**Radio-controlled toy-brick droid, two-wheel drive**

**Who and why**
- A hobbyist who runs a makers' evening wants one droid to drive among visitors and take apart in class.
- One built a year, no follow-on order.

**Look and play**
- Two cannons ahead, two lamps on top (unlit) and two tail fins, each posed by hand.
- Electronics in plain view from above.

**Targets**
- Fits a carry case of 210 x 130 x 140 mm in any pose.
- At most 250 g, ready to drive.
- At least 0.2 m/s on a smooth, level indoor floor.
- Starts, stops, reverses and turns on the spot without falling over.
- 20 minutes of driving per charge.
- A visitor may hold a wheel at full power: no motor or board may burn, and nothing may come apart.
- A worn motor is changed without cutting a glued joint.

**Must fit**
- Toy bricks on an 8 mm grid: studs 4.88 mm in 4.8 mm sockets, bricks 9.6 mm and plates 3.2 mm high, cross axles in 4.9 mm holes.
- The club's 2.4 GHz radio module: 24.4 x 27.6 mm, 3.3 V, two rows of ten pins at 2 mm pitch, rows 22 mm apart.
- 7.4 V supply, charged in place from the club's 8.4 V charger.

**Cost**
- EUR 250 for parts and materials.

**Maker**
- A small powder-printing shop with an electronics bench.
- No money for tooling. One technician has two days for fitting and assembly.
- The shop's parts scatter by more than the 0.08 mm grip of a stud.

## Design

**What the floor and the visitors ask**

I plan for 200 g, so the droid weighs 0.2 x 9.81 = 2 N. With friction of about 0.5, the drive wheels slip at roughly 0.5 N each. Three cases are harder than driving: a wheel held by hand at full power, a brisk start that lifts the nose, and the droid set down nose first with all 2 N on its front wheels.

One droid pays for no mould. A single printed chassis would be possible, but the class could not take it apart, and every face would be my own work. I use stock ABS bricks and plates, with stock gears and pins. PA12 powder prints do the rest: what holds servos, battery and nose arm, the drive's shafts and axles, and the wheels, fork and fins, fifteen kinds in one batch. Each printed stud, socket and cross bore is fitted by hand against a stock element.

**Two motors in a space for one**

Gear motors with encoders would steer straighter, but the budget points to 9 g micro servos with their control boards and stops removed. Motor and reducer then come in one cheap case, rated 0.16 N m at stall and 100 rpm without load, at 4.8 V.

The housing is 48 wide and has 32 mm between its side walls. A servo is 23 + 4.2 = 27.2 mm deep over its boss, so two cannot lie in line. I put one ahead and one behind, turned half round against each other, with their outputs 20 mm either side of the middle. Driving the wheels directly would leave them 40 mm out of line. A gear pair on each side brings them back to one cross axis: at module 1, 16 and 24 teeth give (16 + 24) / 2 = 20 mm.

Equal gears would also fit, but 1.5:1 gives calmer starts. An 80 mm wheel then turns at 67 rpm and runs at 0.28 m/s. The servo can bring 0.16 x 1.5 x 0.9 = 0.22 N m to the wheel, against 0.5 N x 0.04 m = 0.02 N m at slip. On the floor the motor never stalls.

Each servo drops into a printed mount with 0.1 mm of play and is shut in by short tubes under the deck. No glue is needed. Its drive shaft is printed upright, so that each layer draws the spline teeth. It stays round, 4.7 mm, as far as the pinion: at stall that gives 16 x 160 / (3.14 x 4.7³) = 8 MPa, where a bare cross section would see about 20 MPa and more in its corners.

The wheel axle runs in a brick and, 12.5 mm further in, between a saddle on the mounts and a cap under the deck. Two collars locate it with 0.2 mm of end float. The cap matters because the collars stand only 0.35 mm above the bore's edge and would ride out of an open saddle.

A held wheel decides the gear on this axle. A plain one would put 0.16 / 0.008 = 20 N on the teeth, which can lift the bearing bricks off their studs. The printed axle is a cross between gear and wheel, and 0.22 N m would put about 27 MPa of shear on it, close to what PA12 bears. So I use a stock 24-tooth clutch gear, which slips at 0.025 to 0.05 N m. It still passes the 0.02 N m of wheel slip, but leaves at most 0.05 / 0.012 = 4 N on the teeth and 27 x 0.05 / 0.22 = 6 MPa in the axle.

The wheel is a printed dish with its bare rim as tread. Its size comes from ground clearance: at 80 mm the rear feet of the chassis clear the floor by 1.9 mm, and at 76 mm they would touch.

**Keeping the nose down**

The third support could be a swivelling castor or a fixed pair of wheels. A castor needs an upright pivot and room to swing. A fixed pair only has to skid in turns, and with an estimated 0.15 N on it the drag is under 0.1 N. I choose the fixed pair: 32 mm wheels at the ends of one free axle, which turns in two thin printed beams on an arm from the front wall.

The arm hangs on one printed cross axle, laid flat on the print bed so that it bends along its layers. It stops on the floors of two blind sockets, so a push from the front goes into the wall and not into the battery. With all 2 N on the nose wheels at the droid's normal slant, the lever to the wall is 27 mm, or 54 N mm. The axle's section modulus is 6.7 mm³, which gives 8 MPa.

So light a nose makes the battery's place important. The 30 g pack could sit in the middle of the body. I put it in the front half, 16 mm ahead of the axle, which moves the whole centre of mass forward by 30 x 16 / 200 = 2.4 mm. I estimate that centre at 4.9 mm ahead of the axle and 53 mm above the floor. The nose then lifts at 9.81 x 4.9 / 53 = 0.9 m/s². A start ramped over 0.5 s asks 0.28 / 0.5 = 0.56 m/s², so the controller ramps starts and reversals. A reversal from full speed astern in the same 0.5 s asks twice as much, 1.1 m/s², and can still lift the nose.

The deck is smooth under the pack. A printed cover closes the bay, and its flat lid carries the motor leads. Pouch cells can swell by a tenth as they age, 1.4 mm on this 14.4 mm pack. A lid level with a plate on the side walls would leave only 0.4 mm, so mine stands 1.5 mm higher on longer ears and posts, which leaves 1.9 mm. So that the pack can't jump about in that room, a tongue cut in the lid reaches down to 0.4 mm above it, with the leads passing beside its root. Its foot ends 8.75 mm behind the pack's front, so the rear end can still lift by 0.4 x 31.5 / 8.75 = 1.4 mm. If the pack swells by the full 1.4 mm, the tongue bends up by 1 mm and bears on the inner edge of its foot, 14 mm from the root, at about 1.5 x 1700 x 1.2 x 1 / 14² = 16 MPa, a third of PA12's strength of about 48 MPa. Over the walls the ears step down again by 1.5 mm, so that the leads have room to loop up to their plugs.

**Cannons, lamps and fins**

None of these needs a motor. Cannons and fins turn on split friction pins, and the lamps on C-clips, all stock elements. The cannons swing from parallel with the deck to 71 degrees below that. The fins are printed: a 1 mm arched skin that runs into a round eye at each edge.

**Electronics on top**

The main board, 80 x 48 mm FR4, lies uncovered on four studded pegs. A notch 34 mm long in each side lets the lamp posts through. A small adapter board above it carries the radio and its 3.3 V regulator.

Each motor has 1 ohm and a 0.2 A resettable fuse in series. Together with the motor's own resistance, this should hold stall current to about 0.5 A, or nearly 0.6 A on a full pack, until the fuse opens. The pack is a protected 7.4 V, 600 mAh lithium one, and its plug moves to the charger without the pack leaving its bay.

Three pairs of wires loop out at the rear between the fins. The two motor pairs run forward over the battery cover to plugs under the board, and the third goes to the power socket. No wire crosses a moving joint.

**Building it and getting back in**

The housing is stacked first, with both mounts. The servos drop in with their shafts, then the wheel axles in their bearing bricks, then the gears. The deck shuts the servos and axles in. The upper walls, battery, cover and boards follow, then the nose unit, lamps, cannons, wheels and fins.

To change a motor I pull the fin, wheel and gears, unplug both motors and draw out their leads, lift off the upper body with its deck and the plates beneath, and take the servo out of its cradle together with its bearing brick.

**Check against the brief**

- Case, 210 x 130 x 140 mm: met. Under 190 long with the cannons dipped, 112 wide over the fins, under 125 high with a lamp's lever upright.
- Mass, 250 g: an estimated 200 g, to be confirmed on the scales.
- Speed, 0.2 m/s: 0.28 m/s at the servo's rated speed. To be tested under load.
- Not falling over: to be tested. An unramped start, a sudden stop or a reversal from full speed astern, or a slope of about 5 degrees rocks the droid some 4 degrees back onto its rear feet. This stays open: the controller must also ramp stops, and take 1 s over a full reversal. That asks 0.56 / 1 = 0.56 m/s², under the 0.9 m/s² that lifts the nose.
- 20 minutes: met. Even at the greatest draw, 0.6 Ah / 1.3 A = 0.46 h, or 28 minutes.
- Held wheel: to be tested. The fuses should protect motors and board. But the clutch gears slip at no more than 0.05 / (1.5 x 0.9) = 0.037 N m on a servo that stalls at 0.16 N m, so the motors run on and the fuses may stay closed. A long hold must show how warm motors and clutches get. The clutch gears keep the teeth to 4 N, where plain gears would let through 20 N, and the wheel axles to 6 MPa. Whether the bearing bricks' studs hold against 4 N only a trial can show. A brick that lifts would miss the brief, and the bearing bricks would then have to be tied down to the mounts.
- Motor change without cutting glue: met. Every joint on the way is pressed, snapped or plugged.
- Posing by hand: cannons and fins swing through 71 degrees, the lamp stalks through at least 33. That the fins stay put isn't shown: their pins grip in printed holes, which must be fitted by hand and tried. Lamps must be held by their heads, because the small levers turn on their studs at a light push.
- Visible electronics, radio and charger: met. The boards have no cover, the radio's two rows of ten pins at 2 mm plug in 22 mm apart on 3.3 V, and the two-cell pack charges at 8.4 V.
- Brick grid: met by the stock elements, with 4.88 mm studs in 4.8 mm sockets. Prints scatter by more than that grip, so each must first be fitted.
- EUR 250: not costed. Stock bricks, micro servos and one print batch without tooling serve it, but all must be priced before I order.
- Two days' work: to be tested. The hand-fitted studs are the risk.

One more weak spot is the arm axle. A 10 N blow straight back on the nose wheels acts at 50 mm, and 500 / 6.7 = 75 MPa is beyond what PA12 bears. A fall onto the nose can bend it. It pulls out, and a new one is a small print, but that doesn't cure it: the axle must change to steel of the same section, which bears 75 MPa.

design.py (build123d, millimetres) builds the pieces and their assembly, and ends with product, the parts list, where each made piece names the folder of its shop programs. Its other words: bodies: what moves as one, the first standing still; joins: how the copies of a body hold; joints: a tree, each at 0 in the pose drawn; stops: copies that meet at the end of a range; couples: gears, screws, belts and cables; rolls: how it runs on the floor; cables: drawn only; order: each copy with the way it comes from, and how far; show: about six seconds of the product at work; along: threaded on before the wire is fixed; yearly: how many are made in a year; spec: the ratings, loads, sizes and flows of such a product; drives: what moves each axis. Part 1 of 2:

FILE: design.py
"""Brick-built two-wheel radio droid, a one-off: stock construction elements, printed wheels, fins and mounts, two converted micro servos, controller board and radio."""
import math

from build123d import *


# ---- The element system
M = 8.0  # stud pitch
PLAY = 0.2  # elements are this much under the grid
WIDE = M - PLAY
PLATE_H, BRICK_H = 3.2, 9.6
ROOF = 1.2
TIGHT = 0.08  # interference of studs, plain pins and cross bores, on the diameter, as stock elements have it; prints are fitted to them
SOCKET_D = 4.8  # toy-brick stud socket
STUD_D, STUD_H = SOCKET_D + TIGHT, 1.7
SNUG = 0.03  # interference in a thin closed ring, which cannot flex as a brick's wall does
RING_D = STUD_D - SNUG
GRIP_H = PLATE_H - ROOF  # depth of a socket
TUBE_D = 2 * (M / math.sqrt(2)) - SOCKET_D  # tube between four studs
HOLE_D, HOLE_Z = 4.9, 5.8  # toy-brick cross hole, and its height in a brick
RECESS_D, RECESS_H = 6.2, 0.8
SLEEVE_D = 6.8  # wall round a cross hole
AXLE_D, AXLE_ARM = HOLE_D - 0.2, 1.8  # 4.8 cross axle; the running clearance comes off it
PIN_D, PIN_BORE, PIN_SLOT, PIN_SPLIT = HOLE_D + TIGHT, 3.5, 1.3, 6.7
LEG_D, CROWN_D, CROWN_H = HOLE_D - 0.1, HOLE_D + 0.2, 1.4  # a split pin's legs, and their crowns as moulded, which the hole bends in
COLLAR_D, LIP_D, LIP_W, LIP_H = 6.0, 5.4, 2.4, 0.75  # each leg gives 0.3 to pass a hole
LIP_LEAD, LIP_BACK = 30, 40  # a lip's ramps to the axis: about 13 N in and 19 N out
BAR_D, BAR_HOLE = 3.18, 3.12  # toy-brick bar, and the bore that grips it
RING_BORE = BAR_D - 0.04  # the same in a thin stud, where the nylon bar gives too
BEAM_W, THIN = 7.4, 3.9
SLIT_W, SLIT_L = 1.0, 4.0  # slits beside cross bores and in long pins
GROOVE = 0.3  # round a tile's foot
FOOT_D = 6.6  # foot of the round 1 x 1 elements
LEAD = 0.3  # lead-in chamfer
FUNNEL = 0.6  # the same at the mouth of a printed bore
EDGE = 0.15  # edge break of bricks and plates

# ---- Levels of the chassis, from the underside of the rails; x to the rear, y to the right
SIDE_Y, FRAME_X, BODY_X = 2.5 * M, 3.5 * M, 4.5 * M  # the outer rows of studs
FACE_Y, FACE_X = SIDE_Y + M / 2, BODY_X + M / 2
Z_TIE = BRICK_H + PLATE_H
Z_END = Z_TIE + PLATE_H
Z_MOUNT = Z_TIE + BRICK_H
Z_SILL = Z_END + BRICK_H
Z_BEARING = Z_SILL + PLATE_H
Z_DECK = Z_BEARING + BRICK_H + PLATE_H
Z_WALL = Z_DECK + 2 * PLATE_H
Z_TOP = Z_WALL + BRICK_H
Z_POST = Z_TOP + 2 * PLATE_H
Z_BOARD = Z_TOP + BRICK_H + PLATE_H

# ---- Drive
AXLE_Z = Z_BEARING + HOLE_Z
MODULE, PINION_TEETH, GEAR_TEETH = 1.0, 16, 24
BACKLASH, PRESSURE_ANGLE, TOOTH_W, WEB = 0.2, 20, 3.8, 1.4
SERVO_X = MODULE * (PINION_TEETH + GEAR_TEETH) / 2
RATIO = GEAR_TEETH / PINION_TEETH
GEAR_Y = FACE_Y + M / 2
SERVO_L, SERVO_W, SERVO_H, SERVO_NOSE = 23.0, 12.2, 23.0, 6.1  # SG90 servo case
SERVO_BOSS_H, SERVO_LUG, SERVO_LUG_T, SERVO_LUG_Z = 4.2, 4.5, 2.4, 16.5
SPLINE_D, SPLINE_H, SPLINE_TEETH, SPLINE_DEPTH = 4.8, 3.0, 20, 0.25  # 9 g servo spline
SERVO_Y = WIDE / 2 + PLAY - SIDE_Y  # bottom of the right servo's case, against the left wall
SPLINE_Y = SERVO_Y + SERVO_H + SERVO_BOSS_H
HORN_D, HORN_L, SHAFT_L = 7.0, 4.4, 2 * M
HORN_Y = FACE_Y - M - PLAY / 2 - HORN_L
CRADLE_WALL, CRADLE_H, CRADLE_PLAY = 1.0, 3.0, 0.1  # a servo is shut in between its cradle and the deck's keepers
Z_BED, Z_KEEPER = AXLE_Z - SERVO_W / 2 - CRADLE_PLAY, AXLE_Z + SERVO_W / 2 + CRADLE_PLAY
RELIEF_X = SERVO_X + SERVO_NOSE + LEAD  # the sills are cut back to here for the servos' noses
SADDLE_Y, SADDLE_W, SADDLE_DROP = 6.0, 3.0, 1.2  # lower half of a wheel axle's inner bearing
SADDLE_CAP_W, SADDLE_CAP_RISE = SADDLE_W - 2 * PLAY, 1.6  # its upper half, under the deck, which keeps the axle's collars down on the saddle
STOP_D, STOP_H, WHEEL_AXLE_L = 5.6, 1.0, 5 * M - 2 * PLAY  # an axle's two collars run either side of its saddle
WHEEL_AXLE_Y = SADDLE_Y - PLAY / 2 - STOP_H
SHOULDER_Y, SHOULDER_L = GEAR_Y - WIDE / 2, 1.5  # where each gear stops: on a drive shaft's journal, on a round band of a wheel axle
DISH_D, DISH_H, DISH_RIM, DISH_WALL, DISH_Y = 80.0, 8.0, 1.5, 1.5, 33.4
HUB_D = 2 * M - PLAY
HUB_Y = DISH_Y + DISH_H
DISH_SLEEVE = HUB_Y - GEAR_Y - WIDE / 2  # the sleeve stops on the gear, and its cross bore grips the axle
WHEEL_TURN = 20
PINION_TURN = 180 / PINION_TEETH - RATIO * WHEEL_TURN

# ---- Nose unit
ELBOW_X, ELBOW_Z, ELBOW_ANGLE = -57.5, Z_WALL + HOLE_Z, 112.5
ARM_L, ARM_SOCKET, ARM_RIB = 1.5 * M, 7.9, 4.4  # a connector's arm, from its cross hole
ARM_AXLE_MODULES = 2.5  # it stops on the floors of two blind sockets
ARM_AXLE_L = ARM_AXLE_MODULES * M - 2 * PLAY
ARM_END_X = ELBOW_X + ARM_L - ARM_SOCKET + ARM_AXLE_L
FORK_A, FORK_B, FORK_HOLE, FORK_BAND = 2 * M, 4 * M, 3 * M, 4.6
NOSE_D, NOSE_Y, NOSE_DISH_H, NOSE_RIM, NOSE_TURN = 32.0, 17.2, 4.6, 2.4, 30
NOSE_WALL, NOSE_EDGE = 2.0, 0.4
NOSE_SEAT_D, NOSE_SEAT_H = 4.6, 3.5  # a nose dish's seat on the axle's end
CAP_D = 16.0
RAKE = math.radians(180 - ELBOW_ANGLE)
DOWN = Vector(-math.cos(RAKE), 0, -math.sin(RAKE))  # along the arm
AHEAD = Vector(-math.sin(RAKE), 0, math.cos(RAKE))  # square to it
ELBOW = Vector(ELBOW_X, 0, ELBOW_Z)
KNUCKLE = ELBOW + DOWN * 2 * ARM_L
FORK = KNUCKLE - AHEAD * FORK_A
NOSE = FORK + DOWN * FORK_HOLE
WHEELBASE = math.hypot(NOSE.X, AXLE_Z - NOSE.Z)
PITCH = math.degrees(math.asin((AXLE_Z - NOSE.Z) / WHEELBASE) - math.asin((DISH_D - NOSE_D) / 2 / WHEELBASE))  # nose up, all four wheels on the floor

# ---- Cannons and rods
CANNON_X, CANNON_Z = M - FACE_X, Z_TOP + HOLE_Z
CANNON_RAISE = {1: -3, -1: 0}  # right, left
CONE_TIP_D, CONE_X = 5.2, 50.8  # the two muzzle cones meet this far ahead of the pivot
ROD_L, ROD_END, ROD_RING = 48.6, 7.0, 3.2
JOINER_L, BUSH_L = 2 * M, 8.5
MOUTH_D, MOUTH_H, PIVOT_STUB = 5.4, 1.5, 6.6  # the round recess in a cross block's foot; the pivot ends at its floor
DIMPLE_D, DIMPLE_H, DIMPLE_Z = 3.0, 0.2, 5.6
BARREL_TURN = {1: 45, -1: 25}  # the breech's slots look to the left, and this much upward
BUSH_WINDOW, BREECH_SLOTS, BREECH_SLIT = (4.6, 1.4), ((3.2, 2.0), (8.7, 6.5)), 3.5  # each slot's middle behind the bush, and its length

# ---- Lamps
STALK_Y, STALK_Z = 21.3, Z_POST + HOLE_Z + M
BOSS_L = M
TEE_L, TEE_STEM, TEE_BALL, TEE_BORE = 15.6, 6.6, 4.6, 1.5
STALK_L, STALK_KNEE, STALK_T, STALK_W, KNEE_D = 16.2, 2.8, 3.2, 2.4, 4.2
FLUTE_W, FLUTE_H = 1.0, 0.4  # along both faces of a stalk
CLIP_D, CLIP_MOUTH, CLIP_JAW = 5.4, 2.6, 1.9
CLIP_BORE = BAR_D - 0.16  # as moulded; the bar springs the jaws open
HEAD_TILT, HEAD_RISE = 15, 8.4  # leans inward; its middle above the clips
CORE_IN, CORE_OUT = 5.2, 2.8
STEM_D, STEM_HOLE, TEE_LEDGE = 3.1, 3.04, 0.4
BRACKET_W, BRACKET_T, BRACKET_FOOT, BRACKET_R = 7.2, 1.1, 1.0, 0.8
LAMP_X = M / 2 + BRACKET_T  # a bracket's face, from the stud in its foot
LEVER_BASE_H, LEVER_SLOT, LEVER_PIVOT = 6.1, 1.7, 4.0
LEVER_L, LEVER_T, LEVER_BALL, LEVER_HUB = 14.4, 1.6, 3.3, 4.2
PIVOT_D, PIVOT_BORE, PIVOT_MOUTH = 2.0, 1.95, 1.7  # the lever's hub clips over a bar in the slot
LEVER_FLOOR = LEVER_PIVOT - LEVER_T / 2  # the slot's ends stop the lever
LEVER_WINDOW = LEVER_HUB + LEAD
LEVER_POSE = {1: (49, 0), -1: (58, 24)}  # outward from the head's upright, and to the rear

# ---- Fins: x to the rear from the wall, y outward from the pin, z up
FIN_T, FIN_MID, FIN_TOP = 1.0, 1.5 * M, 10.8
FIN_SPAN, FIN_RISE = 2.5 * M, FIN_TOP - BEAM_W / 2  # of the crown, from the centres of the two edge eyes
FIN_R = (FIN_SPAN**2 + FIN_RISE**2) / (2 * FIN_RISE) + BEAM_W / 2  # the skin is an arch that runs into those eyes
FIN_AXIS = (FIN_MID, FIN_TOP - FIN_R)
FIN_BLEND, FIN_CORNER, FIN_RIB, FIN_RIB_ASIDE = 0.8, 1.0, 1.0, 1.4
FIN_TUBE_D, FIN_BORE, FIN_TUBE_Z, TROUGH_WALL = 10.0, 7.6, 9.8, 0.9
FIN_TUBES = ((FIN_MID - M, 25.5, 37.0), (FIN_MID + M, 13.5, 25.0))  # y, where the window begins and ends
FIN_FRONT, FIN_FRONT_SWEEP = -1.5, 12  # at the middle
FIN_REAR, FIN_REAR_SWEEP, FIN_LEAN = 38.0, 36, 44
FIN_LUGS = ((2.5, -M), (-5.5, 3 * M))  # front face, and the first of two eyes
FIN_EYES = [(x if eye else PLAY, eye) for x, y in FIN_LUGS for eye in (y, y + M)]  # the pin's eye reaches forward to the wall
FIN_EDGE, FIN_EDGE_TIP, FIN_TIP_CUT = 19.1, 16.8, 2.2  # half widths: the outer edge narrows, the inner one ends in a cut corner
FIN_ROD_Y, FIN_ROD_X = FIN_MID + FIN_SPAN, -53.6
FIN_ROLL = {1: 2, -1: 0}  # the outer edge raised

# ---- Boards and battery
PCB = 1.6
HEADER = 2.54
BOARD_L, BOARD_W, BOARD_R, NOTCH_L, NOTCH_W = 10 * M, 6 * M, 4.0, 34.0, M + 0.4
SPARE_X = -30.1  # row of six empty holes
LINK_X, RADIO_Y = 30.6, -0.8  # six-pin link between the boards; centre line of adapter and radio
SOCKET_H, SPACER_H, HEADER_PIN, HEADER_HOLE = 8.5, 2.5, 0.64, 1.0  # 2.54 mm header system
Z_ADAPTER = Z_BOARD + PCB + SOCKET_H + SPACER_H
ADAPTER_FRONT, ADAPTER_REAR, ADAPTER_W = -3.0, 33.2, 25.4
RADIO_L, RADIO_W, RADIO_T, RADIO_REAR = 27.6, 24.4, 0.8, 26.4  # XBee outline
RADIO_PITCH, RADIO_PINS, RADIO_ROWS, RADIO_PIN, RADIO_HOLE = 2.0, 10, 22.0, 0.5, 0.8  # XBee pin rows
RADIO_X = 15.2  # middle of the pin rows
RADIO_SOCKET_H, RADIO_SPACER_H = 5.6, 2.0
Z_RADIO = Z_ADAPTER + PCB + RADIO_SOCKET_H + RADIO_SPACER_H
AERIAL_X, AERIAL_Y = 5.1, 3.3
BATTERY_L, BATTERY_W, BATTERY_H = 31.5, 31.0, 14.4  # two 703030 cells
BAY = 4 * M  # the pack fills the front half of the body, so that it loads the nose wheels
BATTERY_X, Z_BATTERY = -BAY / 2, Z_DECK + PLATE_H
LID_RISE = 1.5  # room for the pack to swell as it ages
Z_LID = Z_TOP + GRIP_H + LID_RISE  # underside of the battery cover
EAR_X, POST_X, POST_Y = -2.5 * M, M / 2, 1.5 * M  # the studs that hold the cover
TONGUE_X, TONGUE_L, TONGUE_W, TONGUE_FOOT = BATTERY_X - 13, 20.0, 6.0, 6.0  # a spring in the lid, from its tip to the rear: its foot keeps the pack down and gives as it swells
JST_H, JST_W, JST_L, JST_PITCH, JST_PINS, JST_GRIP = 4.8, 5.9, 7.6, 2.0, 6.3, 1.8  # JST PH, side entry; its pins behind the mouth; what stands out of the plug
POWER_X, POWER_Y = 30.2, 24.4  # mouth of the battery socket
MOTOR_X, MOTOR_Y = -20.5, 22.4  # mouths of the motor sockets, under the board
WIRE_D = 1.3
Z_WIRES = Z_LID + ROOF + WIRE_D / 2 + 0.1  # the motor leads run over the battery cover

LOW = (Align.CENTER, Align.CENTER, Align.MIN)
HIGH = (Align.CENTER, Align.CENTER, Align.MAX)


def tan(degrees):
    return math.tan(math.radians(degrees))


def polar(r, degrees):
    return (r * math.cos(math.radians(degrees)), r * math.sin(math.radians(degrees)))


# ---------------------------------------------------------------- features that many elements share


def turned(*points):
    """A solid of revolution about Z through (radius, z) points."""
    with BuildPart() as p:
        with BuildSketch(Plane.XZ):
            Polygon(*points, align=None)
        revolve(axis=Axis.Z)
    return p.part


def stud(hollow=False):
    r, bore = STUD_D / 2, BAR_HOLE / 2 if hollow else 0
    return turned((bore, 0), (r, 0), (r, STUD_H - EDGE), (r - EDGE, STUD_H), (bore, STUD_H))


def cross_hole(length, recess=RECESS_H, wide=RECESS_D):
    """A pin hole about Z, centred, with a recess at both ends."""
    h, r, big = length / 2, HOLE_D / 2, wide / 2
    return turned((0, -h), (big, -h), (big, recess - h), (r, recess - h), (r, h - recess), (big, h - recess), (big, h), (0, h))


def funnel(d):
    """The lead-in of a bore that begins at z = 0 and runs upward."""
    return turned((0, 0), (d / 2 + FUNNEL / 2, 0), (d / 2 - FUNNEL / 2, FUNNEL), (0, FUNNEL))


def cross(d, arm):
    with BuildSketch() as s:
        Rectangle(d + 1, arm)
        Rectangle(arm, d + 1)
        Circle(d / 2, mode=Mode.INTERSECT)
    return s.sketch


def cross_bore():
    """Grips an axle on its flanks, and a bar on its four inner corners."""
    with BuildSketch() as s:
        add(cross(AXLE_D - TIGHT, AXLE_ARM - TIGHT))
        Circle(BAR_HOLE / 2)
    return s.sketch


def cross_shaft(z0, z1, tips=(True, True)):
    """A length of cross axle, with a lead-in at its free ends."""
    r, (a, b) = AXLE_D / 2, (0.5 * t for t in tips)
    with BuildPart() as p:
        with BuildSketch(Plane.XY.offset(z0)):
            Rectangle(AXLE_D + 1, AXLE_ARM)
            Rectangle(AXLE_ARM, AXLE_D + 1)
        extrude(amount=z1 - z0)
        add(turned(*dict.fromkeys([(0, z0), (r - a, z0), (r, z0 + a), (r, z1 - b), (r - b, z1), (0, z1)])), mode=Mode.INTERSECT)
    return p.part


def pin_half(length, split=True):
    """Half of a pin, from its collar at z = 0 upward. A split one has two spring legs: their crowns rub in a cross hole, and their lips, ramped both ways, snap into its far recess."""
    r, bore = (LEG_D if split else PIN_D) / 2, PIN_BORE / 2
    with BuildPart() as p:
        add(turned((COLLAR_D / 2, 0), (COLLAR_D / 2, RECESS_H), (r, RECESS_H), (r, length - LEAD), (r - LEAD, length), (bore, length), (bore - EDGE, 0)))
        if split:
            lip = length - LIP_H
            foot, ridge = lip - LEAD - CROWN_H, lip + (LIP_D - CROWN_D) / 2 / tan(LIP_BACK)
            with BuildPart(mode=Mode.PRIVATE) as lips:
                add(turned((r - 0.4, foot), (r - 0.05, foot), (CROWN_D / 2, foot + CROWN_H / 2), (CROWN_D / 2, lip), (LIP_D / 2, ridge),
                           (LIP_D / 2 - (length - ridge) * tan(LIP_LEAD), length), (r - 0.4, length)))
                Box(M, LIP_W, length, align=LOW, mode=Mode.INTERSECT)
            add(lips.part)
            with BuildSketch(Plane.XZ):
                with Locations((0, length)):
                    SlotOverall(2 * PIN_SPLIT, PIN_SLOT, rotation=90)
            extrude(amount=M, both=True, mode=Mode.SUBTRACT)
    return p.part


def shell(nx, ny, height):
    """The hollow box of a brick or plate, with the pins or tubes that grip the studs beneath."""
    a, b = (nx - 1) * M + SOCKET_D, (ny - 1) * M + SOCKET_D
    with BuildPart() as p:
        Box(nx * M - PLAY, ny * M - PLAY, height, align=LOW)
        chamfer(p.edges().filter_by_position(Axis.Z, 0.1, height, inclusive=(False, True)), EDGE)
        Box(a, b, height - ROOF, align=LOW, mode=Mode.SUBTRACT)
        if ny > 1:
            with GridLocations(M, M, nx - 1, ny - 1):
                Cylinder(TUBE_D / 2, GRIP_H, align=LOW)
                Cylinder(SOCKET_D / 2, GRIP_H, align=LOW, mode=Mode.SUBTRACT)
        elif nx > 1:
            with GridLocations(M, M, nx - 1, 1):
                Cylinder((M - SOCKET_D) / 2, height - ROOF, align=LOW)
    return p.part


def plate(nx, ny=1):
    with BuildPart() as p:
        add(shell(nx, ny, PLATE_H))
        with Locations((0, 0, PLATE_H)), GridLocations(M, M, nx, ny):
            add(stud())
    return p.part


def sill(n, end):
    """A 1 x n plate; on the half toward that end, its inner edge and studs are cut back for a servo's nose."""
    with BuildPart() as p:
        add(plate(n))
        with Locations((end * n * M / 4, RELIEF_X - FRAME_X - M / 2, Z_BED - Z_SILL)):
            Box(n * M / 2, M, PLATE_H, align=LOW, mode=Mode.SUBTRACT)
    return p.part


def holed_brick(n, holes, keyed_to=None):
    """A 1 x n brick with hollow studs and cross holes along Y, or with a blind cross bore from +Y to keyed_to."""
    r, web = SLEEVE_D / 2, BRICK_H - HOLE_Z - ROOF / 2
    with BuildPart() as p:
        add(shell(n, 1, BRICK_H))
        with BuildSketch(Plane.XZ):
            with Locations((0, HOLE_Z)), GridLocations(M, M, holes, 1):
                Circle(r)
                Rectangle(SLEEVE_D, web, align=(Align.CENTER, Align.MIN))
            if holes == n > 1:  # neighbouring sleeves are bridged
                with Locations((0, (HOLE_Z + BRICK_H) / 2 - 1.5)):
                    Rectangle(M / 2, BRICK_H - HOLE_Z + 1.8)
        extrude(amount=SOCKET_D / 2 + EDGE, both=True)
        with Locations((0, 0, BRICK_H)), GridLocations(M, M, n, 1):
            add(stud(hollow=True))
        across = Plane.XZ.shift_origin((0, 0, HOLE_Z))
        if keyed_to is not None:
            extrude(Pos(0, keyed_to) * (across * cross_bore()), amount=M, dir=(0, 1, 0), mode=Mode.SUBTRACT)
            with Locations(Plane.XZ.shift_origin((0, 0, HOLE_Z)).offset(-WIDE / 2)):
                add(funnel(AXLE_D), mode=Mode.SUBTRACT)
        else:
            with Locations(across), GridLocations(M, M, holes, 1):
                add(cross_hole(WIDE), mode=Mode.SUBTRACT)
    return p.part


def axle(modules, notched=False):
    half = modules * M / 2 - PLAY
    with BuildPart() as p:
        add(cross_shaft(-half, half))
        if notched:
            for z in (2.4 - half, half - 2.4):
                add(turned((1.9, z - 0.3), (3, z - 0.9), (3, z + 0.9), (1.9, z + 0.3)), mode=Mode.SUBTRACT)
    return p.part


def gear_outline(teeth):
    """Involute teeth, the first along +X."""
    pitch = MODULE * teeth / 2
    base, root, tip = pitch * math.cos(math.radians(PRESSURE_ANGLE)), pitch - 1.25 * MODULE, pitch + MODULE

    def half_angle(r):
        involute = lambda a: math.tan(a) - a
        return math.degrees((math.pi * MODULE - BACKLASH) / 4 / pitch + involute(math.radians(PRESSURE_ANGLE)) - involute(math.acos(min(base / r, 1))))

    step = 360 / teeth
    with BuildSketch() as s:
        with BuildLine():
            for k in range(teeth):
                a = k * step
                for way in (-1, 1):
                    Line(polar(root, a + way * half_angle(base)), polar(base, a + way * half_angle(base)))
                    ThreePointArc(*(polar(r, a + way * half_angle(r)) for r in (base, pitch + 0.1, tip)))
                Line(polar(tip, a - half_angle(tip)), polar(tip, a + half_angle(tip)))
                ThreePointArc(polar(root, a + half_angle(base)), polar(root, a + step / 2), polar(root, a + step - half_angle(base)))
        make_face()
    return s.sketch


def toothed_rim(teeth):
    with BuildPart() as p:
        extrude(gear_outline(teeth), amount=TOOTH_W / 2, both=True)
        inside = MODULE * (teeth / 2 - 1.25) - ROOF
        Cylinder(inside, TOOTH_W, mode=Mode.SUBTRACT)
        Cylinder(inside, WEB)
    return p.part


def spline_outline(d):
    with BuildSketch() as s:
        Polygon(*(polar(d / 2 - SPLINE_DEPTH * (k % 2), k * 180 / SPLINE_TEETH) for k in range(2 * SPLINE_TEETH)), align=None)
    return s.sketch


def dome(radius, height, rim, wall, flat, inner_rim, inner_height):
    """A dish, convex side up: its rim on z = 0, a flat of radius flat on top."""
    with BuildPart() as p:
        with BuildSketch(Plane.XZ):
            with BuildLine():
                Polyline((inner_rim, inner_height), (inner_rim, 0), (radius, 0), (radius, rim)) if inner_height else Polyline((inner_rim, 0), (radius, 0), (radius, rim))
                RadiusArc((radius, rim), (flat, height), -crown(radius, flat, height - rim))
                Polyline((flat, height), (0, height), (0, height - wall), (flat, height - wall))
                RadiusArc((flat, height - wall), (inner_rim, inner_height), crown(inner_rim, flat, height - wall - inner_height))
            make_face()
        revolve(axis=Axis.Z)
    return p.part


def crown(outer, inner, rise):
    """Radius of the sphere that rises so much between two circles."""
    return math.hypot(outer, (outer**2 - inner**2 - rise**2) / (2 * rise))


# ---------------------------------------------------------------- bricks and plates


def make_brick_8():
    return holed_brick(8, 7)


def make_brick_6():
    return holed_brick(6, 5)


def make_brick_4():
    return holed_brick(4, 3)


def make_brick_2():
    return holed_brick(2, 1)


def make_brick_1():
    return holed_brick(1, 1)


def make_two_hole_brick():
    return holed_brick(2, 2)


def make_axle_brick():
    """Its back is closed, so that the arm's axle stops short of the battery."""
    return holed_brick(2, 1, keyed_to=-BODY_X - ARM_END_X)


def make_plate_10():
    return plate(10)


def make_plate_8():
    return plate(8)


def make_plate_6():
    return plate(6)


def make_plate_4():
    return plate(4)


def make_sill_4():
    return sill(4, -1)


def make_sill_2():
    return sill(2, 1)


def make_deck():
    """A 6 x 10 plate, smooth where the battery lies; four longer tubes over each servo keep it in its cradle, and a cap closes each wheel axle's saddle."""
    with BuildPart() as p:
        add(shell(10, 6, PLATE_H))
        studs = [at.position for at in GridLocations(M, M, 10, 6).local_locations if max(abs(at.position.X - BATTERY_X), abs(at.position.Y)) > BAY / 2]
        with Locations(*(at + (0, 0, PLATE_H) for at in studs)):
            add(stud())
        with Locations((-1.5 * M, -M / 2), (1.5 * M, M / 2)), GridLocations(M, M, 2, 2):
            Cylinder(TUBE_D / 2, Z_DECK - Z_KEEPER, align=HIGH)
            Cylinder(SOCKET_D / 2, Z_DECK - Z_KEEPER, align=HIGH, mode=Mode.SUBTRACT)
        with GridLocations(1, 2 * M, 1, 2):  # the caps' roots
            Box(SLEEVE_D, SLEEVE_D, GRIP_H, align=LOW)
        with GridLocations(1, 2 * SADDLE_Y + SADDLE_W, 1, 2):
            Box(STOP_D, SADDLE_CAP_W, Z_DECK - AXLE_Z - SADDLE_CAP_RISE, align=HIGH)
        chamfer(p.edges().group_by(Axis.Z)[0].filter_by(Axis.X), LEAD)
        with Locations((0, 0, AXLE_Z + CRADLE_PLAY - Z_DECK)):
            Cylinder(HOLE_D / 2, 2 * (SADDLE_Y + SADDLE_W), rotation=(90, 0, 0), mode=Mode.SUBTRACT)
    return p.part


def make_battery_cover():
    """A smooth lid, its underside on z = 0: two ears, stepped down under the motor leads, grip studs of the side walls, and two posts behind the pack grip studs of the deck."""
    post, ear = Z_LID - Z_BATTERY, GRIP_H + LID_RISE
    with BuildPart() as p:
        with Locations((M / 2 + BATTERY_X, 0)):
            Box(BAY + M - PLAY, BAY - PLAY, ROOF, align=LOW)
        with Locations((EAR_X, 0)):
            Box(WIDE, 2 * FACE_Y - PLAY, ROOF, align=LOW)
        with Locations((EAR_X, 0, -ear)), GridLocations(1, 2 * SIDE_Y, 1, 2):
            Box(WIDE, WIDE, ear, align=LOW)
            Box(SOCKET_D, SOCKET_D, GRIP_H, align=LOW, mode=Mode.SUBTRACT)
        with Locations((EAR_X, 0, ROOF - LID_RISE)), GridLocations(1, 2 * SIDE_Y + M - SOCKET_D, 1, 2):  # the steps
            Box(M, M, M, align=LOW, mode=Mode.SUBTRACT)
        with Locations((POST_X, POST_Y), (POST_X, -POST_Y)):
            Box(WIDE, WIDE, post, align=HIGH)
            Box(SOCKET_D, SOCKET_D, post, align=HIGH, mode=Mode.SUBTRACT)
        with Locations((TONGUE_X - SLIT_W, 0)):
            Box(TONGUE_L + SLIT_W, TONGUE_W + 2 * SLIT_W, ROOF, align=(Align.MIN, Align.CENTER, Align.MIN), mode=Mode.SUBTRACT)
        with Locations((TONGUE_X, 0)):
            Box(TONGUE_L + 1, TONGUE_W, ROOF, align=(Align.MIN, Align.CENTER, Align.MIN))
            Box(TONGUE_FOOT, TONGUE_W, LID_RISE, align=(Align.MIN, Align.CENTER, Align.MAX))
    return p.part


def make_tile():
    with BuildPart() as p:
        add(shell(2, 1, PLATE_H))
        with BuildSketch():
            Rectangle(2 * M, M)
            Rectangle(2 * M - PLAY - 2 * GROOVE, WIDE - 2 * GROOVE, mode=Mode.SUBTRACT)
        extrude(amount=GROOVE, mode=Mode.SUBTRACT)
    return p.part


def make_round_plate():
    with BuildPart() as p:
        add(turned((RING_D / 2, 0), (FOOT_D / 2, 0), (FOOT_D / 2, GRIP_H), (WIDE / 2, GRIP_H), (WIDE / 2, PLATE_H), (0, PLATE_H), (0, GRIP_H), (RING_D / 2, GRIP_H)))
        with Locations((0, 0, PLATE_H)):
            add(stud())
    return p.part


# ---------------------------------------------------------------- drive


def make_servo_mount():
    """A 3 x 6 plate with a cradle into which the servo drops, and one half of each wheel axle's saddle."""
    axis_x, axis_z = 1.5 * M, AXLE_Z - Z_MOUNT  # the wheel axles, from the plate's centre
    bed = Z_BED - Z_MOUNT
    end = SERVO_L - SERVO_NOSE - SERVO_X + axis_x + CRADLE_PLAY
    front, y0, y1 = PLAY / 2 - axis_x, SERVO_Y - CRADLE_PLAY, SERVO_Y + SERVO_H + CRADLE_PLAY
    corner = (Align.MIN, Align.MIN, Align.MIN)
    with BuildPart() as p:
        add(shell(3, 6, PLATE_H))
        with Locations((0, 0, PLATE_H)), GridLocations(M, 2 * SIDE_Y, 3, 2):
            add(stud())
        with BuildSketch(Plane.XY.offset(PLATE_H)):
            with Locations((front + LEAD, y0 + LEAD)):
                Rectangle(end + CRADLE_WALL - front - LEAD, y1 - y0 - LEAD + CRADLE_WALL, align=corner[:2])
        extrude(amount=bed + CRADLE_H - PLATE_H)
        with BuildSketch(Plane.XY.offset(PLATE_H)):
            with Locations((end + 0.02, 0)), GridLocations(1, 2 * SADDLE_Y + SADDLE_W, 1, 2):
                Rectangle(axis_x - PLAY - end, SADDLE_W, align=(Align.MIN, Align.CENTER))
        extrude(amount=axis_z - SADDLE_DROP - PLATE_H)
        with Locations((axis_x, 0, axis_z)):
            Cylinder(HOLE_D / 2, 2 * (SADDLE_Y + SADDLE_W) + 1, rotation=(90, 0, 0), mode=Mode.SUBTRACT)
        with Locations((front, y0, bed)):
            Box(end - front, y1 - y0, CRADLE_H, align=corner, mode=Mode.SUBTRACT)  # the case
            Box(2 * M - 1.5, y1 - y0 + M, CRADLE_H, align=corner, mode=Mode.SUBTRACT)  # its gear boss
        with Locations((end - 1, SERVO_Y + SERVO_LUG_Z - LEAD, bed)):
            Box(M, SERVO_LUG_T + 2 * LEAD, CRADLE_H, align=corner, mode=Mode.SUBTRACT)  # its lug
        with BuildSketch(Plane.XY.offset(bed)):  # two wells leave a bed of three ribs
            with Locations(((front + LEAD + end) / 2, (y0 + y1) / 2)), GridLocations((end - front - ROOF) / 2, 1, 2, 1):
                Rectangle((end - front - 3 * ROOF) / 2 - LEAD, y1 - y0 - 2 * (LEAD + CRADLE_WALL))
        extrude(amount=PLATE_H - bed, mode=Mode.SUBTRACT)
    return p.part


def make_servo_case():
    """SG90 servo, output along Z, bottom on z = 0; the lug at the output end is clipped off."""
    with BuildPart() as p:
        with BuildSketch():
            with Locations((SERVO_L / 2 - SERVO_NOSE, 0)):
                RectangleRounded(SERVO_L, SERVO_W, 0.6)
        extrude(amount=SERVO_H)
        with BuildSketch(Plane.XY.offset(SERVO_H)):
            Circle(SERVO_NOSE - 0.1)
            with Locations((SERVO_NOSE + 0.5, 0)):
                Circle(2.6)
        extrude(amount=SERVO_BOSS_H)
        with BuildSketch(Plane.XY.offset(SERVO_LUG_Z)):
            with Locations((SERVO_L - SERVO_NOSE + SERVO_LUG / 2 - 0.5, 0)):
                Rectangle(SERVO_LUG + 1, SERVO_W)
            with Locations((SERVO_L - SERVO_NOSE + 2.6, 0)):
                Circle(1.0, mode=Mode.SUBTRACT)
                Rectangle(SERVO_LUG, 1.1, align=(Align.MIN, Align.CENTER), mode=Mode.SUBTRACT)
        extrude(amount=SERVO_LUG_T)
        with Locations((0, 0, SERVO_H + SERVO_BOSS_H)):
            Hole(SPLINE_D / 2 + 0.05, SERVO_BOSS_H)
    return p.part


def make_servo_output():
    with BuildPart() as p:
        Cylinder(SPLINE_D / 2, SERVO_BOSS_H - 0.05, align=HIGH)
        extrude(spline_outline(SPLINE_D - 0.02), amount=SPLINE_H)
        with Locations((0, 0, SPLINE_H)):
            Hole(0.85, SPLINE_H)
    return p.part


def make_drive_shaft():
    with BuildPart() as p:
        Cylinder(HORN_D / 2, HORN_L, align=LOW)
        Cylinder(AXLE_D / 2, SHOULDER_Y - HORN_Y, align=LOW)
        add(cross_shaft(SHOULDER_Y - HORN_Y, HORN_L + SHAFT_L, tips=(False, True)))
        extrude(spline_outline(SPLINE_D - TIGHT), amount=SPLINE_H, mode=Mode.SUBTRACT)
        add(funnel(SPLINE_D), mode=Mode.SUBTRACT)
    return p.part


def make_pinion():
    with BuildPart() as p:
        add(toothed_rim(PINION_TEETH))
        Cylinder(SLEEVE_D / 2, WIDE)
        extrude(cross_bore(), amount=M, both=True, mode=Mode.SUBTRACT)
    return p.part


def make_gear():
    with BuildPart() as p:
        add(toothed_rim(GEAR_TEETH))
        Cylinder(SLEEVE_D / 2, WIDE)
        with GridLocations(M, M, 2, 2):
            Cylinder(SLEEVE_D / 2, WIDE - 2 * RECESS_H)
            Cylinder(HOLE_D / 2, WIDE, mode=Mode.SUBTRACT)
        extrude(cross_bore(), amount=M, both=True, mode=Mode.SUBTRACT)
    return p.part


def make_clutch_gear():
    """Its toothed ring slips on its core under too great a load; the two are drawn as one."""
    with BuildPart() as p:
        extrude(gear_outline(GEAR_TEETH), amount=TOOTH_W / 2, both=True)
        Cylinder(SLEEVE_D / 2, WIDE)
        extrude(cross_bore(), amount=M, both=True, mode=Mode.SUBTRACT)
    return p.part


def make_axle_2():
    return axle(2, notched=True)


def make_axle_3():
    return axle(3)


def make_wheel_axle():
    """A cross axle with a round journal between two collars for the saddle at its inner end, on z = 0, and a shoulder for the gear."""
    with BuildPart() as p:
        add(cross_shaft(STOP_H, WHEEL_AXLE_L, tips=(False, True)))
        Cylinder(AXLE_D / 2, STOP_H + SADDLE_W + PLAY, align=LOW)
        with Locations((0, 0, 0), (0, 0, STOP_H + SADDLE_W + PLAY)):
            Cylinder(STOP_D / 2, STOP_H, align=LOW)
        with Locations((0, 0, SHOULDER_Y - WHEEL_AXLE_Y)):
            Cylinder(AXLE_D / 2, SHOULDER_L, align=HIGH)
    return p.part


def make_arm_axle():
    return axle(ARM_AXLE_MODULES)


def make_axle_6():
    return axle(6)


def make_drive_dish():
    with BuildPart() as p:
        add(dome(DISH_D / 2, DISH_H, DISH_RIM, DISH_WALL, M + 0.5, DISH_D / 2 - 1.2, 0.4))
        fillet(p.edges().filter_by(GeomType.CIRCLE).filter_by(lambda e: abs(e.radius - DISH_D / 2) < 0.01).sort_by(Axis.Z)[-1], 0.8)
        with Locations((0, 0, DISH_H)):
            Cylinder(BEAM_W / 2, DISH_SLEEVE, align=HIGH)
            with GridLocations(M, M, 2, 2):
                add(stud())
        extrude(cross_bore(), amount=2 * M, both=True, mode=Mode.SUBTRACT)
        with Locations((0, 0, DISH_H - DISH_SLEEVE)):
            add(funnel(AXLE_D), mode=Mode.SUBTRACT)
    return p.part


def make_hub():
    with BuildPart() as p:
        Cylinder(HUB_D / 2, PLATE_H, align=LOW)
        with BuildSketch():
            Circle(HUB_D / 2 - 1.4)
            Circle(TUBE_D / 2 + LEAD, mode=Mode.SUBTRACT)
            with PolarLocations(M / math.sqrt(2), 4, 45):
                Circle(SOCKET_D / 2)
                Rectangle(M, 4.0, align=(Align.MIN, Align.CENTER))
        extrude(amount=GRIP_H, mode=Mode.SUBTRACT)
        with Locations((0, 0, PLATE_H)), GridLocations(M, M, 2, 2):
            add(stud())
        Cylinder(HUB_D / 2, M, align=LOW, mode=Mode.INTERSECT)
        extrude(cross_bore(), amount=M, mode=Mode.SUBTRACT)
    return p.part


# ---------------------------------------------------------------- nose unit


def arm_end(angle):
    """The end face of an arm of the angle connector, Z inward."""
    return Plane((*polar(ARM_L, angle), 0), x_dir=(0, 0, 1), z_dir=(*polar(-1, angle), 0))


def make_angle_connector():
    """Pin hole along Z; one arm along +X, the other at the elbow's angle."""
    with BuildPart() as p:
        Cylinder(BEAM_W / 2, WIDE)
        for angle in (0, ELBOW_ANGLE):
            extrude(arm_end(angle) * cross(BEAM_W - PLAY, ARM_RIB), amount=ARM_L - 1)
        for angle in (0, ELBOW_ANGLE):
            extrude(arm_end(angle) * cross_bore(), amount=ARM_SOCKET, mode=Mode.SUBTRACT)
        add(cross_hole(WIDE), mode=Mode.SUBTRACT)
    return p.part


def make_axle_connector():
    """Cross bore along Y; the arm along Z; both have a window on each side."""
    r = BEAM_W / 2
    with BuildPart() as p:
        Cylinder(r, WIDE, rotation=(90, 0, 0))
        add(turned((0, 0), (r - LEAD, 0), (r - LEAD, M / 2 + 1), (FOOT_D / 2 - PLAY, M / 2 + 1), (FOOT_D / 2 - PLAY, ARM_L - 1), (r, ARM_L - 1), (r, ARM_L), (0, ARM_L)))
        extrude(Plane.XZ * cross_bore(), amount=M, both=True, mode=Mode.SUBTRACT)
        extrude(Plane.XY.offset(ARM_L) * cross_bore(), amount=-ARM_SOCKET, mode=Mode.SUBTRACT)
        with BuildSketch(Plane.YZ):
            with Locations((0, M)):
                SlotOverall(4.6, 1.4, rotation=90)
            SlotOverall(SLIT_L, SLIT_W)
        extrude(amount=M, both=True, mode=Mode.SUBTRACT)
    return p.part


def make_fork_beam():
    """Thin 3 x 5 beam with a quarter-ellipse edge: the corner hole at the origin, the short side along X."""
    r, rim = BEAM_W / 2, 1.05
    keyed = [(0, 0), (FORK_A, 0), (0, FORK_B)]
    plain = [(M, 0), (0, M), (0, 2 * M), (0, FORK_HOLE)]

    def frame(inset):
        with BuildSketch() as s:
            Ellipse(FORK_A + r - inset, FORK_B + r - inset)
            Ellipse(FORK_A + r - FORK_BAND + inset, FORK_B + r - FORK_BAND + inset, mode=Mode.SUBTRACT)
            Rectangle(2 * FORK_B, 2 * FORK_B, align=(Align.MIN, Align.MIN), mode=Mode.INTERSECT)
            SlotCenterPoint((FORK_A / 2, 0), (FORK_A, 0), BEAM_W - 2 * inset)
            SlotCenterPoint((0, FORK_B / 2), (0, FORK_B), BEAM_W - 2 * inset)
        return s.sketch

    with BuildPart() as p:
        extrude(frame(0), amount=THIN / 2, both=True)
        with BuildSketch(mode=Mode.PRIVATE) as pockets:
            add(frame(rim))
            with Locations(*keyed):
                Circle(r - 0.4, mode=Mode.SUBTRACT)
            with Locations(*plain):
                Circle(r - 0.2, mode=Mode.SUBTRACT)
        for way in (1, -1):
            extrude(Pos(0, 0, way * WEB / 2) * pockets.sketch, amount=THIN, dir=(0, 0, way), mode=Mode.SUBTRACT)
        for at in keyed:
            extrude(Pos(*at) * cross_bore(), amount=M, both=True, mode=Mode.SUBTRACT)
        for at, toward in zip(keyed, (90, 180, 270)):  # a slit joins each cross bore to the next pocket
            with Locations(at):
                Box(SLIT_L - LEAD, SLIT_W, THIN, rotation=(0, 0, toward), align=(Align.MIN, Align.CENTER, Align.CENTER), mode=Mode.SUBTRACT)
        with Locations(*plain):
            add(cross_hole(THIN, LEAD, HOLE_D + 2 * LEAD), mode=Mode.SUBTRACT)
    return p.part


def make_short_beam():
    with BuildPart() as p:
        with BuildSketch():
            SlotCenterPoint((M / 2, 0), (M, 0), BEAM_W)
        extrude(amount=THIN / 2, both=True)
        for x in (0, M):
            extrude(Pos(x, 0) * cross_bore(), amount=M, both=True, mode=Mode.SUBTRACT)
    return p.part


def make_wheel_plate():
    """Round 4 x 4 plate with a plain centre hole."""
    r = NOSE_D / 2
    with BuildPart() as p:
        Cylinder(r, PLATE_H, align=LOW)
        with BuildSketch():
            Circle(r - ROOF)
            with PolarLocations(r, 4, 45):
                Rectangle(M / 2, SOCKET_D)
            with GridLocations(M, M, 3, 3):
                Circle(TUBE_D / 2, mode=Mode.SUBTRACT)
                Circle(SOCKET_D / 2)
            Circle(SLEEVE_D / 2, mode=Mode.SUBTRACT)
        extrude(amount=GRIP_H, mode=Mode.SUBTRACT)
        studs = [at.position for at in GridLocations(M, M, 4, 4).local_locations if at.position.length < r]
        with Locations(*(at + (0, 0, PLATE_H) for at in studs)):
            add(stud())
        Cylinder(HOLE_D / 2, 2 * M, mode=Mode.SUBTRACT)
    return p.part


def make_nose_dish():
    """Its rim and tube grip the plate's studs; the tube also grips the axle."""
    with BuildPart() as p:
        add(dome(NOSE_D / 2, NOSE_DISH_H, NOSE_RIM, NOSE_WALL, 3.4, math.hypot(1.5 * M, M / 2) + SOCKET_D / 2, STUD_H + 0.05))
        fillet(p.edges().filter_by(GeomType.CIRCLE).filter_by(lambda e: abs(e.radius - NOSE_D / 2) < 0.01).sort_by(Axis.Z)[-1], NOSE_EDGE)
        with Locations((0, 0, 0.7)):
            Cylinder(M / 2, NOSE_DISH_H - 1.2, align=LOW)
        with GridLocations(M, M, 2, 2):
            Cylinder(SOCKET_D / 2, NOSE_DISH_H - NOSE_WALL - LEAD, align=LOW, mode=Mode.SUBTRACT)
        Cylinder(NOSE_SEAT_D / 2, NOSE_SEAT_H, align=LOW, mode=Mode.SUBTRACT)
        with Locations((0, 0, NOSE_DISH_H)):
            add(stud(hollow=True))
        Cylinder(BAR_HOLE / 2, 2 * M, mode=Mode.SUBTRACT)
    return p.part


def make_cap():
    with BuildPart() as p:
        add(dome(CAP_D / 2, PLATE_H, 1.0, 1.1, 2.8, CAP_D / 2 - 1.0, 0.3))
        Cylinder(FOOT_D / 2, PLATE_H - 0.5, align=LOW)
        Cylinder(RING_D / 2, GRIP_H, align=LOW, mode=Mode.SUBTRACT)
        with Locations((0, 0, PLATE_H)):
            add(stud(hollow=True))
        Cylinder(BAR_HOLE / 2, 2 * M, mode=Mode.SUBTRACT)
    return p.part


# ---------------------------------------------------------------- pins


def make_pin():
    with BuildPart() as p:
        add(pin_half(WIDE + PLAY / 2))
        mirror(about=Plane.XY)
    return p.part


def make_short_pin():
    """One module long on one side of the collar, half a module on the other."""
    with BuildPart() as p:
        add(pin_half(WIDE + PLAY / 2))
        add(pin_half(THIN, split=False), rotation=(180, 0, 0))
    return p.part


def make_half_pin():
    with BuildPart() as p:
        add(pin_half(WIDE - LEAD, split=False))
        add(stud(), rotation=(180, 0, 0))
        Cylinder(PIN_BORE / 2 - 0.05, STUD_H, align=HIGH, mode=Mode.SUBTRACT)
    return p.part


def make_axle_pin():
    with BuildPart() as p:
        add(pin_half(WIDE + PLAY / 2))
        Cylinder(PIN_BORE / 2 + EDGE, RECESS_H, align=LOW)
        add(cross_shaft(-PIVOT_STUB, 0, tips=(True, False)))
    return p.part


# ---------------------------------------------------------------- cannons and rods


def make_cross_block():
    """The foot is a round eye along Y, recessed on both faces, with the pivot's seat between; above it two pin holes along X."""
    with BuildPart() as p:
        with BuildSketch(Plane.YZ):
            SlotCenterPoint((0, M / 2), (0, 2 * M), BEAM_W)
        extrude(amount=WIDE / 2, both=True)
        with BuildSketch(Plane.XZ):
            SlotCenterPoint((0, 1.5 * M), (0, 0), WIDE)
        extrude(amount=M, both=True, mode=Mode.INTERSECT)
        Cylinder(BEAM_W / 2, WIDE, rotation=(90, 0, 0))
        extrude(Plane.XZ * cross_bore(), amount=M, both=True, mode=Mode.SUBTRACT)
        for way in (1, -1):
            with Locations(Plane((0, way * WIDE / 2, 0), z_dir=(0, way, 0))):
                Cylinder(MOUTH_D / 2, MOUTH_H, align=HIGH, mode=Mode.SUBTRACT)
            with Locations(Plane((0, way * BEAM_W / 2, DIMPLE_Z), z_dir=(0, way, 0))):
                Cylinder(DIMPLE_D / 2, DIMPLE_H, align=HIGH, mode=Mode.SUBTRACT)
        with Locations(Plane.YZ), Locations((0, M), (0, 2 * M)):
            add(cross_hole(WIDE), mode=Mode.SUBTRACT)
    return p.part


def make_breech():
    """A long, slotted pin with a stop bush: the bush takes the barrel's axle, which shows in its windows."""
    r, waist, pin, end = BEAM_W / 2, FOOT_D / 2 - PLAY, SOCKET_D / 2, BUSH_L + 2 * M - PLAY
    with BuildPart() as p:
        add(turned((0, 0), (r, 0), (r, 1), (waist, 1), (waist, BUSH_L - 1.2), (r, BUSH_L - 1.2), (r, BUSH_L), (COLLAR_D / 2, BUSH_L), (COLLAR_D / 2, BUSH_L + RECESS_H),
                   (pin, BUSH_L + RECESS_H), (pin, end - 0.8), (pin + EDGE, end - 0.8), (pin + EDGE, end - LEAD), (pin - EDGE, end), (0, end)))
        extrude(cross_bore(), amount=BUSH_L - 1, mode=Mode.SUBTRACT)
        with Locations((0, 0, end)):
            Hole(BAR_HOLE / 2, end - BUSH_L - 1)
        with BuildSketch(Plane.XZ):
            with Locations((0, BUSH_L / 2)):
                SlotOverall(*BUSH_WINDOW, rotation=90)
            for middle, length in BREECH_SLOTS:
                with Locations((0, BUSH_L + middle)):
                    SlotOverall(length, SLIT_W, rotation=90)
        extrude(amount=M, both=True, mode=Mode.SUBTRACT)
        with BuildSketch(Plane.YZ):
            with Locations((0, end)):
                SlotOverall(2 * BREECH_SLIT, SLIT_W, rotation=90)
        extrude(amount=M, both=True, mode=Mode.SUBTRACT)
    return p.part


def make_joiner():
    with BuildPart() as p:
        extrude(cross(BEAM_W, ARM_RIB), amount=JOINER_L)
        extrude(cross_bore(), amount=JOINER_L, mode=Mode.SUBTRACT)
    return p.part


def make_rod():
    """A bar with a stop ring near one end."""
    r, ring = BAR_D / 2, SOCKET_D / 2
    return turned((0, 0), (r - LEAD, 0), (r, LEAD), (r, ROD_END), (ring, ROD_END), (ring, ROD_END + ROD_RING), (r, ROD_END + ROD_RING), (r, ROD_L - LEAD), (r - LEAD, ROD_L), (0, ROD_L))


def make_cone():
    with BuildPart() as p:
        add(turned((RING_D / 2, 0), (FOOT_D / 2, 0), (FOOT_D / 2, GRIP_H), (WIDE / 2, GRIP_H), (WIDE / 2, GRIP_H + LEAD), (CONE_TIP_D / 2, BRICK_H), (0, BRICK_H),
                   (0, BRICK_H - ROOF), (RING_BORE / 2, BRICK_H - ROOF), (RING_D / 2, GRIP_H)))
        with Locations((0, 0, BRICK_H)):
            add(stud())
        Cylinder(RING_BORE / 2, 2 * M, align=LOW, mode=Mode.SUBTRACT)
    return p.part

def make_dart():
    """The grey bar under a cannon: a plug, a slotted pin and a bar."""
    r, pin, plug = BAR_D / 2, SOCKET_D / 2, THIN
    with BuildPart() as p:
        add(turned((0, -plug), (PIN_D / 2 - LEAD, -plug), (PIN_D / 2, LEAD - plug), (PIN_D / 2, 0), (RECESS_D / 2 + EDGE, 0), (RECESS_D / 2 + EDGE, RECESS_H), (pin, RECESS_H), (pin, M - 0.8),
                   (pin + EDGE, M - 0.8), (pin + EDGE, M - LEAD), (r, M), (r, 3 * M - LEAD), (r - LEAD, 3 * M), (0, 3 * M)))
        add(turned((0, -plug), (1.5, -plug), (1.4, 2), (0, 2)), mode=Mode.SUBTRACT)
        with BuildSketch(Plane.XZ):
            with Locations((0, M - 0.5)):
                SlotOverall(7.0, SLIT_W, rotation=90)
        extrude(amount=M, both=True, mode=Mode.SUBTRACT)
    return p.part


# ---------------------------------------------------------------- lamps


def make_boss_beam():
    """Thin 1 x 4 beam along -X from its boss at the origin; the boss takes the stalk's T-bar."""
    with BuildPart() as p:
        with BuildSketch():
            SlotCenterPoint((-1.5 * M, 0), (0, 0), BEAM_W)
        extrude(amount=THIN)
        with BuildSketch(Plane.XY.offset(THIN)):
            add(cross(BEAM_W - PLAY, ARM_RIB))
            Circle(FOOT_D / 2)
        extrude(amount=BOSS_L - THIN)
        add(turned((0, 0), (STEM_HOLE / 2, 0), (STEM_HOLE / 2, THIN), (SOCKET_D / 2 - 0.1, THIN), (SOCKET_D / 2, BOSS_L), (0, BOSS_L)), mode=Mode.SUBTRACT)
        with Locations((-M, 0, THIN / 2), (-2 * M, 0, THIN / 2)):
            add(cross_hole(THIN), mode=Mode.SUBTRACT)
        extrude(Pos(-3 * M, 0) * cross_bore(), amount=M, mode=Mode.SUBTRACT)
    return p.part


def make_tee():
    """Cross bar along X, with a ledge outside each clip; stem along Z; each end bored."""
    r, stem, ledge = BAR_D / 2, STEM_D / 2, M / 2 + STALK_T / 2 + PLAY
    bored = lambda length: [(TEE_BORE / 2, length), (TEE_BORE / 2, length - 3), (0, length - 3)]
    with BuildPart() as p:
        Sphere(TEE_BALL / 2, rotation=(90, 0, 45))
        add(turned((0, 1), (stem, 1), (stem, TEE_STEM - LEAD), (stem - LEAD, TEE_STEM), *bored(TEE_STEM)))
        for turn in (90, -90):
            add(turned((0, 1), (r, 1), (r, ledge), (r + TEE_LEDGE, ledge), (r + TEE_LEDGE, ledge + 0.8), (r - EDGE, TEE_L / 2), *bored(TEE_L / 2)), rotation=(0, turn, 0))
    return p.part


def make_stalk():
    """A bent arm along Y with a C-clip at each end, the knee toward +X."""
    knee = (STALK_KNEE, STALK_L / 2)
    with BuildPart() as p:
        with BuildSketch():
            for end in ((0, 0), (0, STALK_L)):
                SlotCenterPoint(((end[0] + knee[0]) / 2, (end[1] + knee[1]) / 2), knee, STALK_W)
        extrude(amount=STALK_W / 2, both=True)
        for z in (STALK_W / 2, FLUTE_H - STALK_W / 2):
            with BuildSketch(Plane.XY.offset(z)):
                for end in ((0, 0), (0, STALK_L)):
                    SlotCenterPoint(((end[0] + knee[0]) / 2, (end[1] + knee[1]) / 2), knee, FLUTE_W)
            extrude(amount=-FLUTE_H, mode=Mode.SUBTRACT)
        with Locations(knee):
            Cylinder(KNEE_D / 2, STALK_T)
        for y, way in ((0, -1), (STALK_L, 1)):
            with BuildSketch():
                with Locations((0, y)):
                    Circle(CLIP_D / 2)
                with Locations((0, y + way * (CLIP_JAW + M / 2))):
                    Rectangle(M, M, mode=Mode.SUBTRACT)
            extrude(amount=STALK_T / 2, both=True)
            with BuildSketch():
                with Locations((0, y)):
                    Circle(CLIP_BORE / 2)
                    Polygon((-CLIP_MOUTH / 2, 0), (CLIP_MOUTH / 2, 0), (CLIP_MOUTH / 2, way * 1.2), (CLIP_MOUTH / 2 + 0.8, way * 3), (-CLIP_MOUTH / 2 - 0.8, way * 3), (-CLIP_MOUTH / 2, way * 1.2), align=None)
            extrude(amount=M, both=True, mode=Mode.SUBTRACT)
    return p.part


def make_lamp_core():
    """A 1 x 2 brick with studs on top (+Z, outward in the lamp) and on both long sides; the rear side studs are bored for a bar."""
    with BuildPart() as p:
        add(shell(2, 1, CORE_IN + CORE_OUT))
        with Locations((0, 0, CORE_IN + CORE_OUT)), GridLocations(M, M, 2, 1):
            add(stud())
        for way in (1, -1):
            with Locations(Plane((0, way * WIDE / 2, CORE_IN), x_dir=(1, 0, 0), z_dir=(0, way, 0))):
                with GridLocations(M, M, 2, 1):
                    Cylinder(STUD_D / 2, LEAD, align=HIGH)
                    add(stud())
                with Locations((M / 2, 0)):
                    Cylinder(STUD_D / 2, STUD_H, align=LOW)
                    Cylinder(STEM_HOLE / 2, 2 * STUD_H + EDGE, mode=Mode.SUBTRACT)
    return p.part


def make_bracket():
    """A thin angle: the foot on z = 0 has a stud hole at the origin, the upright a stud along +X."""
    top = BRACKET_FOOT + M
    with BuildPart() as p:
        with BuildSketch(Plane.XZ):
            Polygon((-WIDE / 2, 0), (LAMP_X, 0), (LAMP_X, top), (M / 2, top), (M / 2, BRACKET_FOOT), (-WIDE / 2, BRACKET_FOOT), align=None)
        extrude(amount=BRACKET_W / 2, both=True)
        with BuildSketch(Plane.YZ):
            with Locations((0, top)):
                RectangleRounded(BRACKET_W, 2 * top, BRACKET_R, align=(Align.CENTER, Align.MAX))
        extrude(amount=M, both=True, mode=Mode.INTERSECT)
        Cylinder(RING_D / 2, 2 * BRACKET_FOOT, mode=Mode.SUBTRACT)
        with Locations(Plane((LAMP_X, 0, BRACKET_FOOT + WIDE / 2), z_dir=(1, 0, 0))):
            Cylinder(STUD_D / 2, LEAD, align=HIGH)
            add(stud())
    return p.part


def make_lever_base():
    """A dome with a slot along X; the pivot bar crosses the slot over a window."""
    r = FOOT_D / 2
    with BuildPart() as p:
        with BuildSketch(Plane.XZ):
            with BuildLine():
                Polyline((0, LEVER_BASE_H), (0, STUD_H + 0.1), (RING_D / 2, STUD_H + 0.1), (RING_D / 2, 0), (r, 0), (r, LEVER_BASE_H - r))
                RadiusArc((r, LEVER_BASE_H - r), (0, LEVER_BASE_H), -r)
            make_face()
        revolve(axis=Axis.Z)
        with Locations((0, 0, LEVER_FLOOR)):
            Box(M, LEVER_SLOT, M, align=LOW, mode=Mode.SUBTRACT)
            Box(LEVER_WINDOW, LEVER_SLOT, LEVER_FLOOR - STUD_H, align=HIGH, mode=Mode.SUBTRACT)
        with Locations((0, 0, LEVER_PIVOT)):
            Cylinder(PIVOT_D / 2, LEVER_SLOT, rotation=(90, 0, 0))
    return p.part


def make_lever():
    """Hub about Y at the origin, open downward as a clip; ball along Z."""
    mouth, flare = PIVOT_MOUTH / 2, (LEVER_HUB - PIVOT_D) / 2 * tan(LIP_LEAD)
    with BuildPart() as p:
        Cylinder(LEVER_HUB / 2, LEVER_T, rotation=(90, 0, 0))
        Box(LEVER_T, LEVER_T, FOOT_D / 2 + LEAD, align=LOW)  # a square root, which stops on the slot's ends
        Cylinder(LEVER_T / 2 - 0.02, LEVER_L, align=LOW)
        with Locations((0, 0, LEVER_L)):
            Sphere(LEVER_BALL / 2)
        with BuildSketch(Plane.XZ):
            Circle(PIVOT_BORE / 2)
            Polygon((-mouth, 0), (-mouth, -PIVOT_D / 2), (-mouth - flare, -LEVER_HUB / 2), (mouth + flare, -LEVER_HUB / 2), (mouth, -PIVOT_D / 2), (mouth, 0), align=None)
        extrude(amount=M, both=True, mode=Mode.SUBTRACT)
    return p.part


# ---------------------------------------------------------------- fins


def fin_arch(radius):
    """All that lies under an arch concentric with the fin's skin."""
    with BuildPart() as p:
        with Locations((0, *FIN_AXIS)):
            Cylinder(radius, 20 * M, rotation=(0, 90, 0))
    return p.part


def fin_skin():
    """The section of the skin, from one edge eye to the other."""
    with BuildSketch() as s:
        with Locations(FIN_AXIS):
            Circle(FIN_R)
            Circle(FIN_R - FIN_T, mode=Mode.SUBTRACT)
        Polygon(FIN_AXIS, (FIN_MID + 2 * FIN_SPAN, FIN_R - FIN_TOP), (FIN_MID - 2 * FIN_SPAN, FIN_R - FIN_TOP), align=None, mode=Mode.INTERSECT)
    return s.sketch


def fin_cut(x, y, lean):
    """All that lies behind a cut through a tube's axis, swept like the rear edge and leaning forward at the top."""
    with BuildPart() as p:
        with Locations(Plane((x, y, FIN_TUBE_Z), z_dir=(1, tan(FIN_REAR_SWEEP), tan(lean)))):
            Box(20 * M, 20 * M, 10 * M, align=LOW)
    return p.part


def fin_tube(y, start):
    """A tube blended into the skin; above and below it, it runs out in a slant at its window."""
    with BuildPart() as p:
        with BuildSketch(Plane.YZ.offset(-M)) as section:
            with Locations((y, FIN_TUBE_Z)):
                Circle(FIN_TUBE_D / 2)
            add(fin_skin())
            fillet([v for v in section.vertices() if abs(math.dist((v.X, v.Y), FIN_AXIS) - FIN_R) < 0.01 and abs(v.X - y) < M], FIN_BLEND)
        extrude(amount=8 * M)
        for lean, half in ((FIN_LEAN, Mode.SUBTRACT), (-FIN_LEAN, Mode.INTERSECT)):
            with BuildPart(mode=Mode.PRIVATE) as slant:
                add(fin_cut(start, y, lean))
                add(fin_arch(FIN_R - FIN_T / 2), mode=half)
            add(slant.part, mode=Mode.SUBTRACT)
    return p.part


def fin_trough(y, end):
    """The half tube under the skin, behind a window."""
    with BuildPart() as p:
        with BuildSketch(Plane.YZ):
            with Locations((y, FIN_TUBE_Z)):
                Circle(FIN_BORE / 2 + TROUGH_WALL)
        extrude(amount=7 * M)
        add(fin_arch(FIN_R - FIN_T / 2), mode=Mode.INTERSECT)
        add(fin_cut(end, y, 0), mode=Mode.INTERSECT)
    return p.part


def fin_lug(y):
    """The sections of a lug's three ribs and of the web between them: they tie its free eye to the tube, the skin and the edge eye."""
    way = math.copysign(1, y - FIN_MID)
    edge, tube = Vector(FIN_MID + way * FIN_SPAN, 0), Vector(FIN_MID + way * M, FIN_TUBE_Z)
    free, aside = edge - (way * M, 0), Vector(way * FIN_RIB_ASIDE, 0)
    skin = (free - FIN_AXIS).normalized() * (FIN_R - FIN_T) + FIN_AXIS
    with BuildSketch() as ribs:
        for a, b in ((free - aside, tube - aside), (free, skin), (free, edge)):
            SlotCenterPoint((a + b) / 2, b, FIN_RIB)
    with BuildSketch() as web:
        Polygon(*(free - aside, edge, edge + (0, FIN_TUBE_Z), tube - aside)[::int(way)], align=None)
        with Locations(FIN_AXIS):
            Circle(FIN_R - FIN_T / 2, mode=Mode.INTERSECT)
    return ribs.sketch, web.sketch
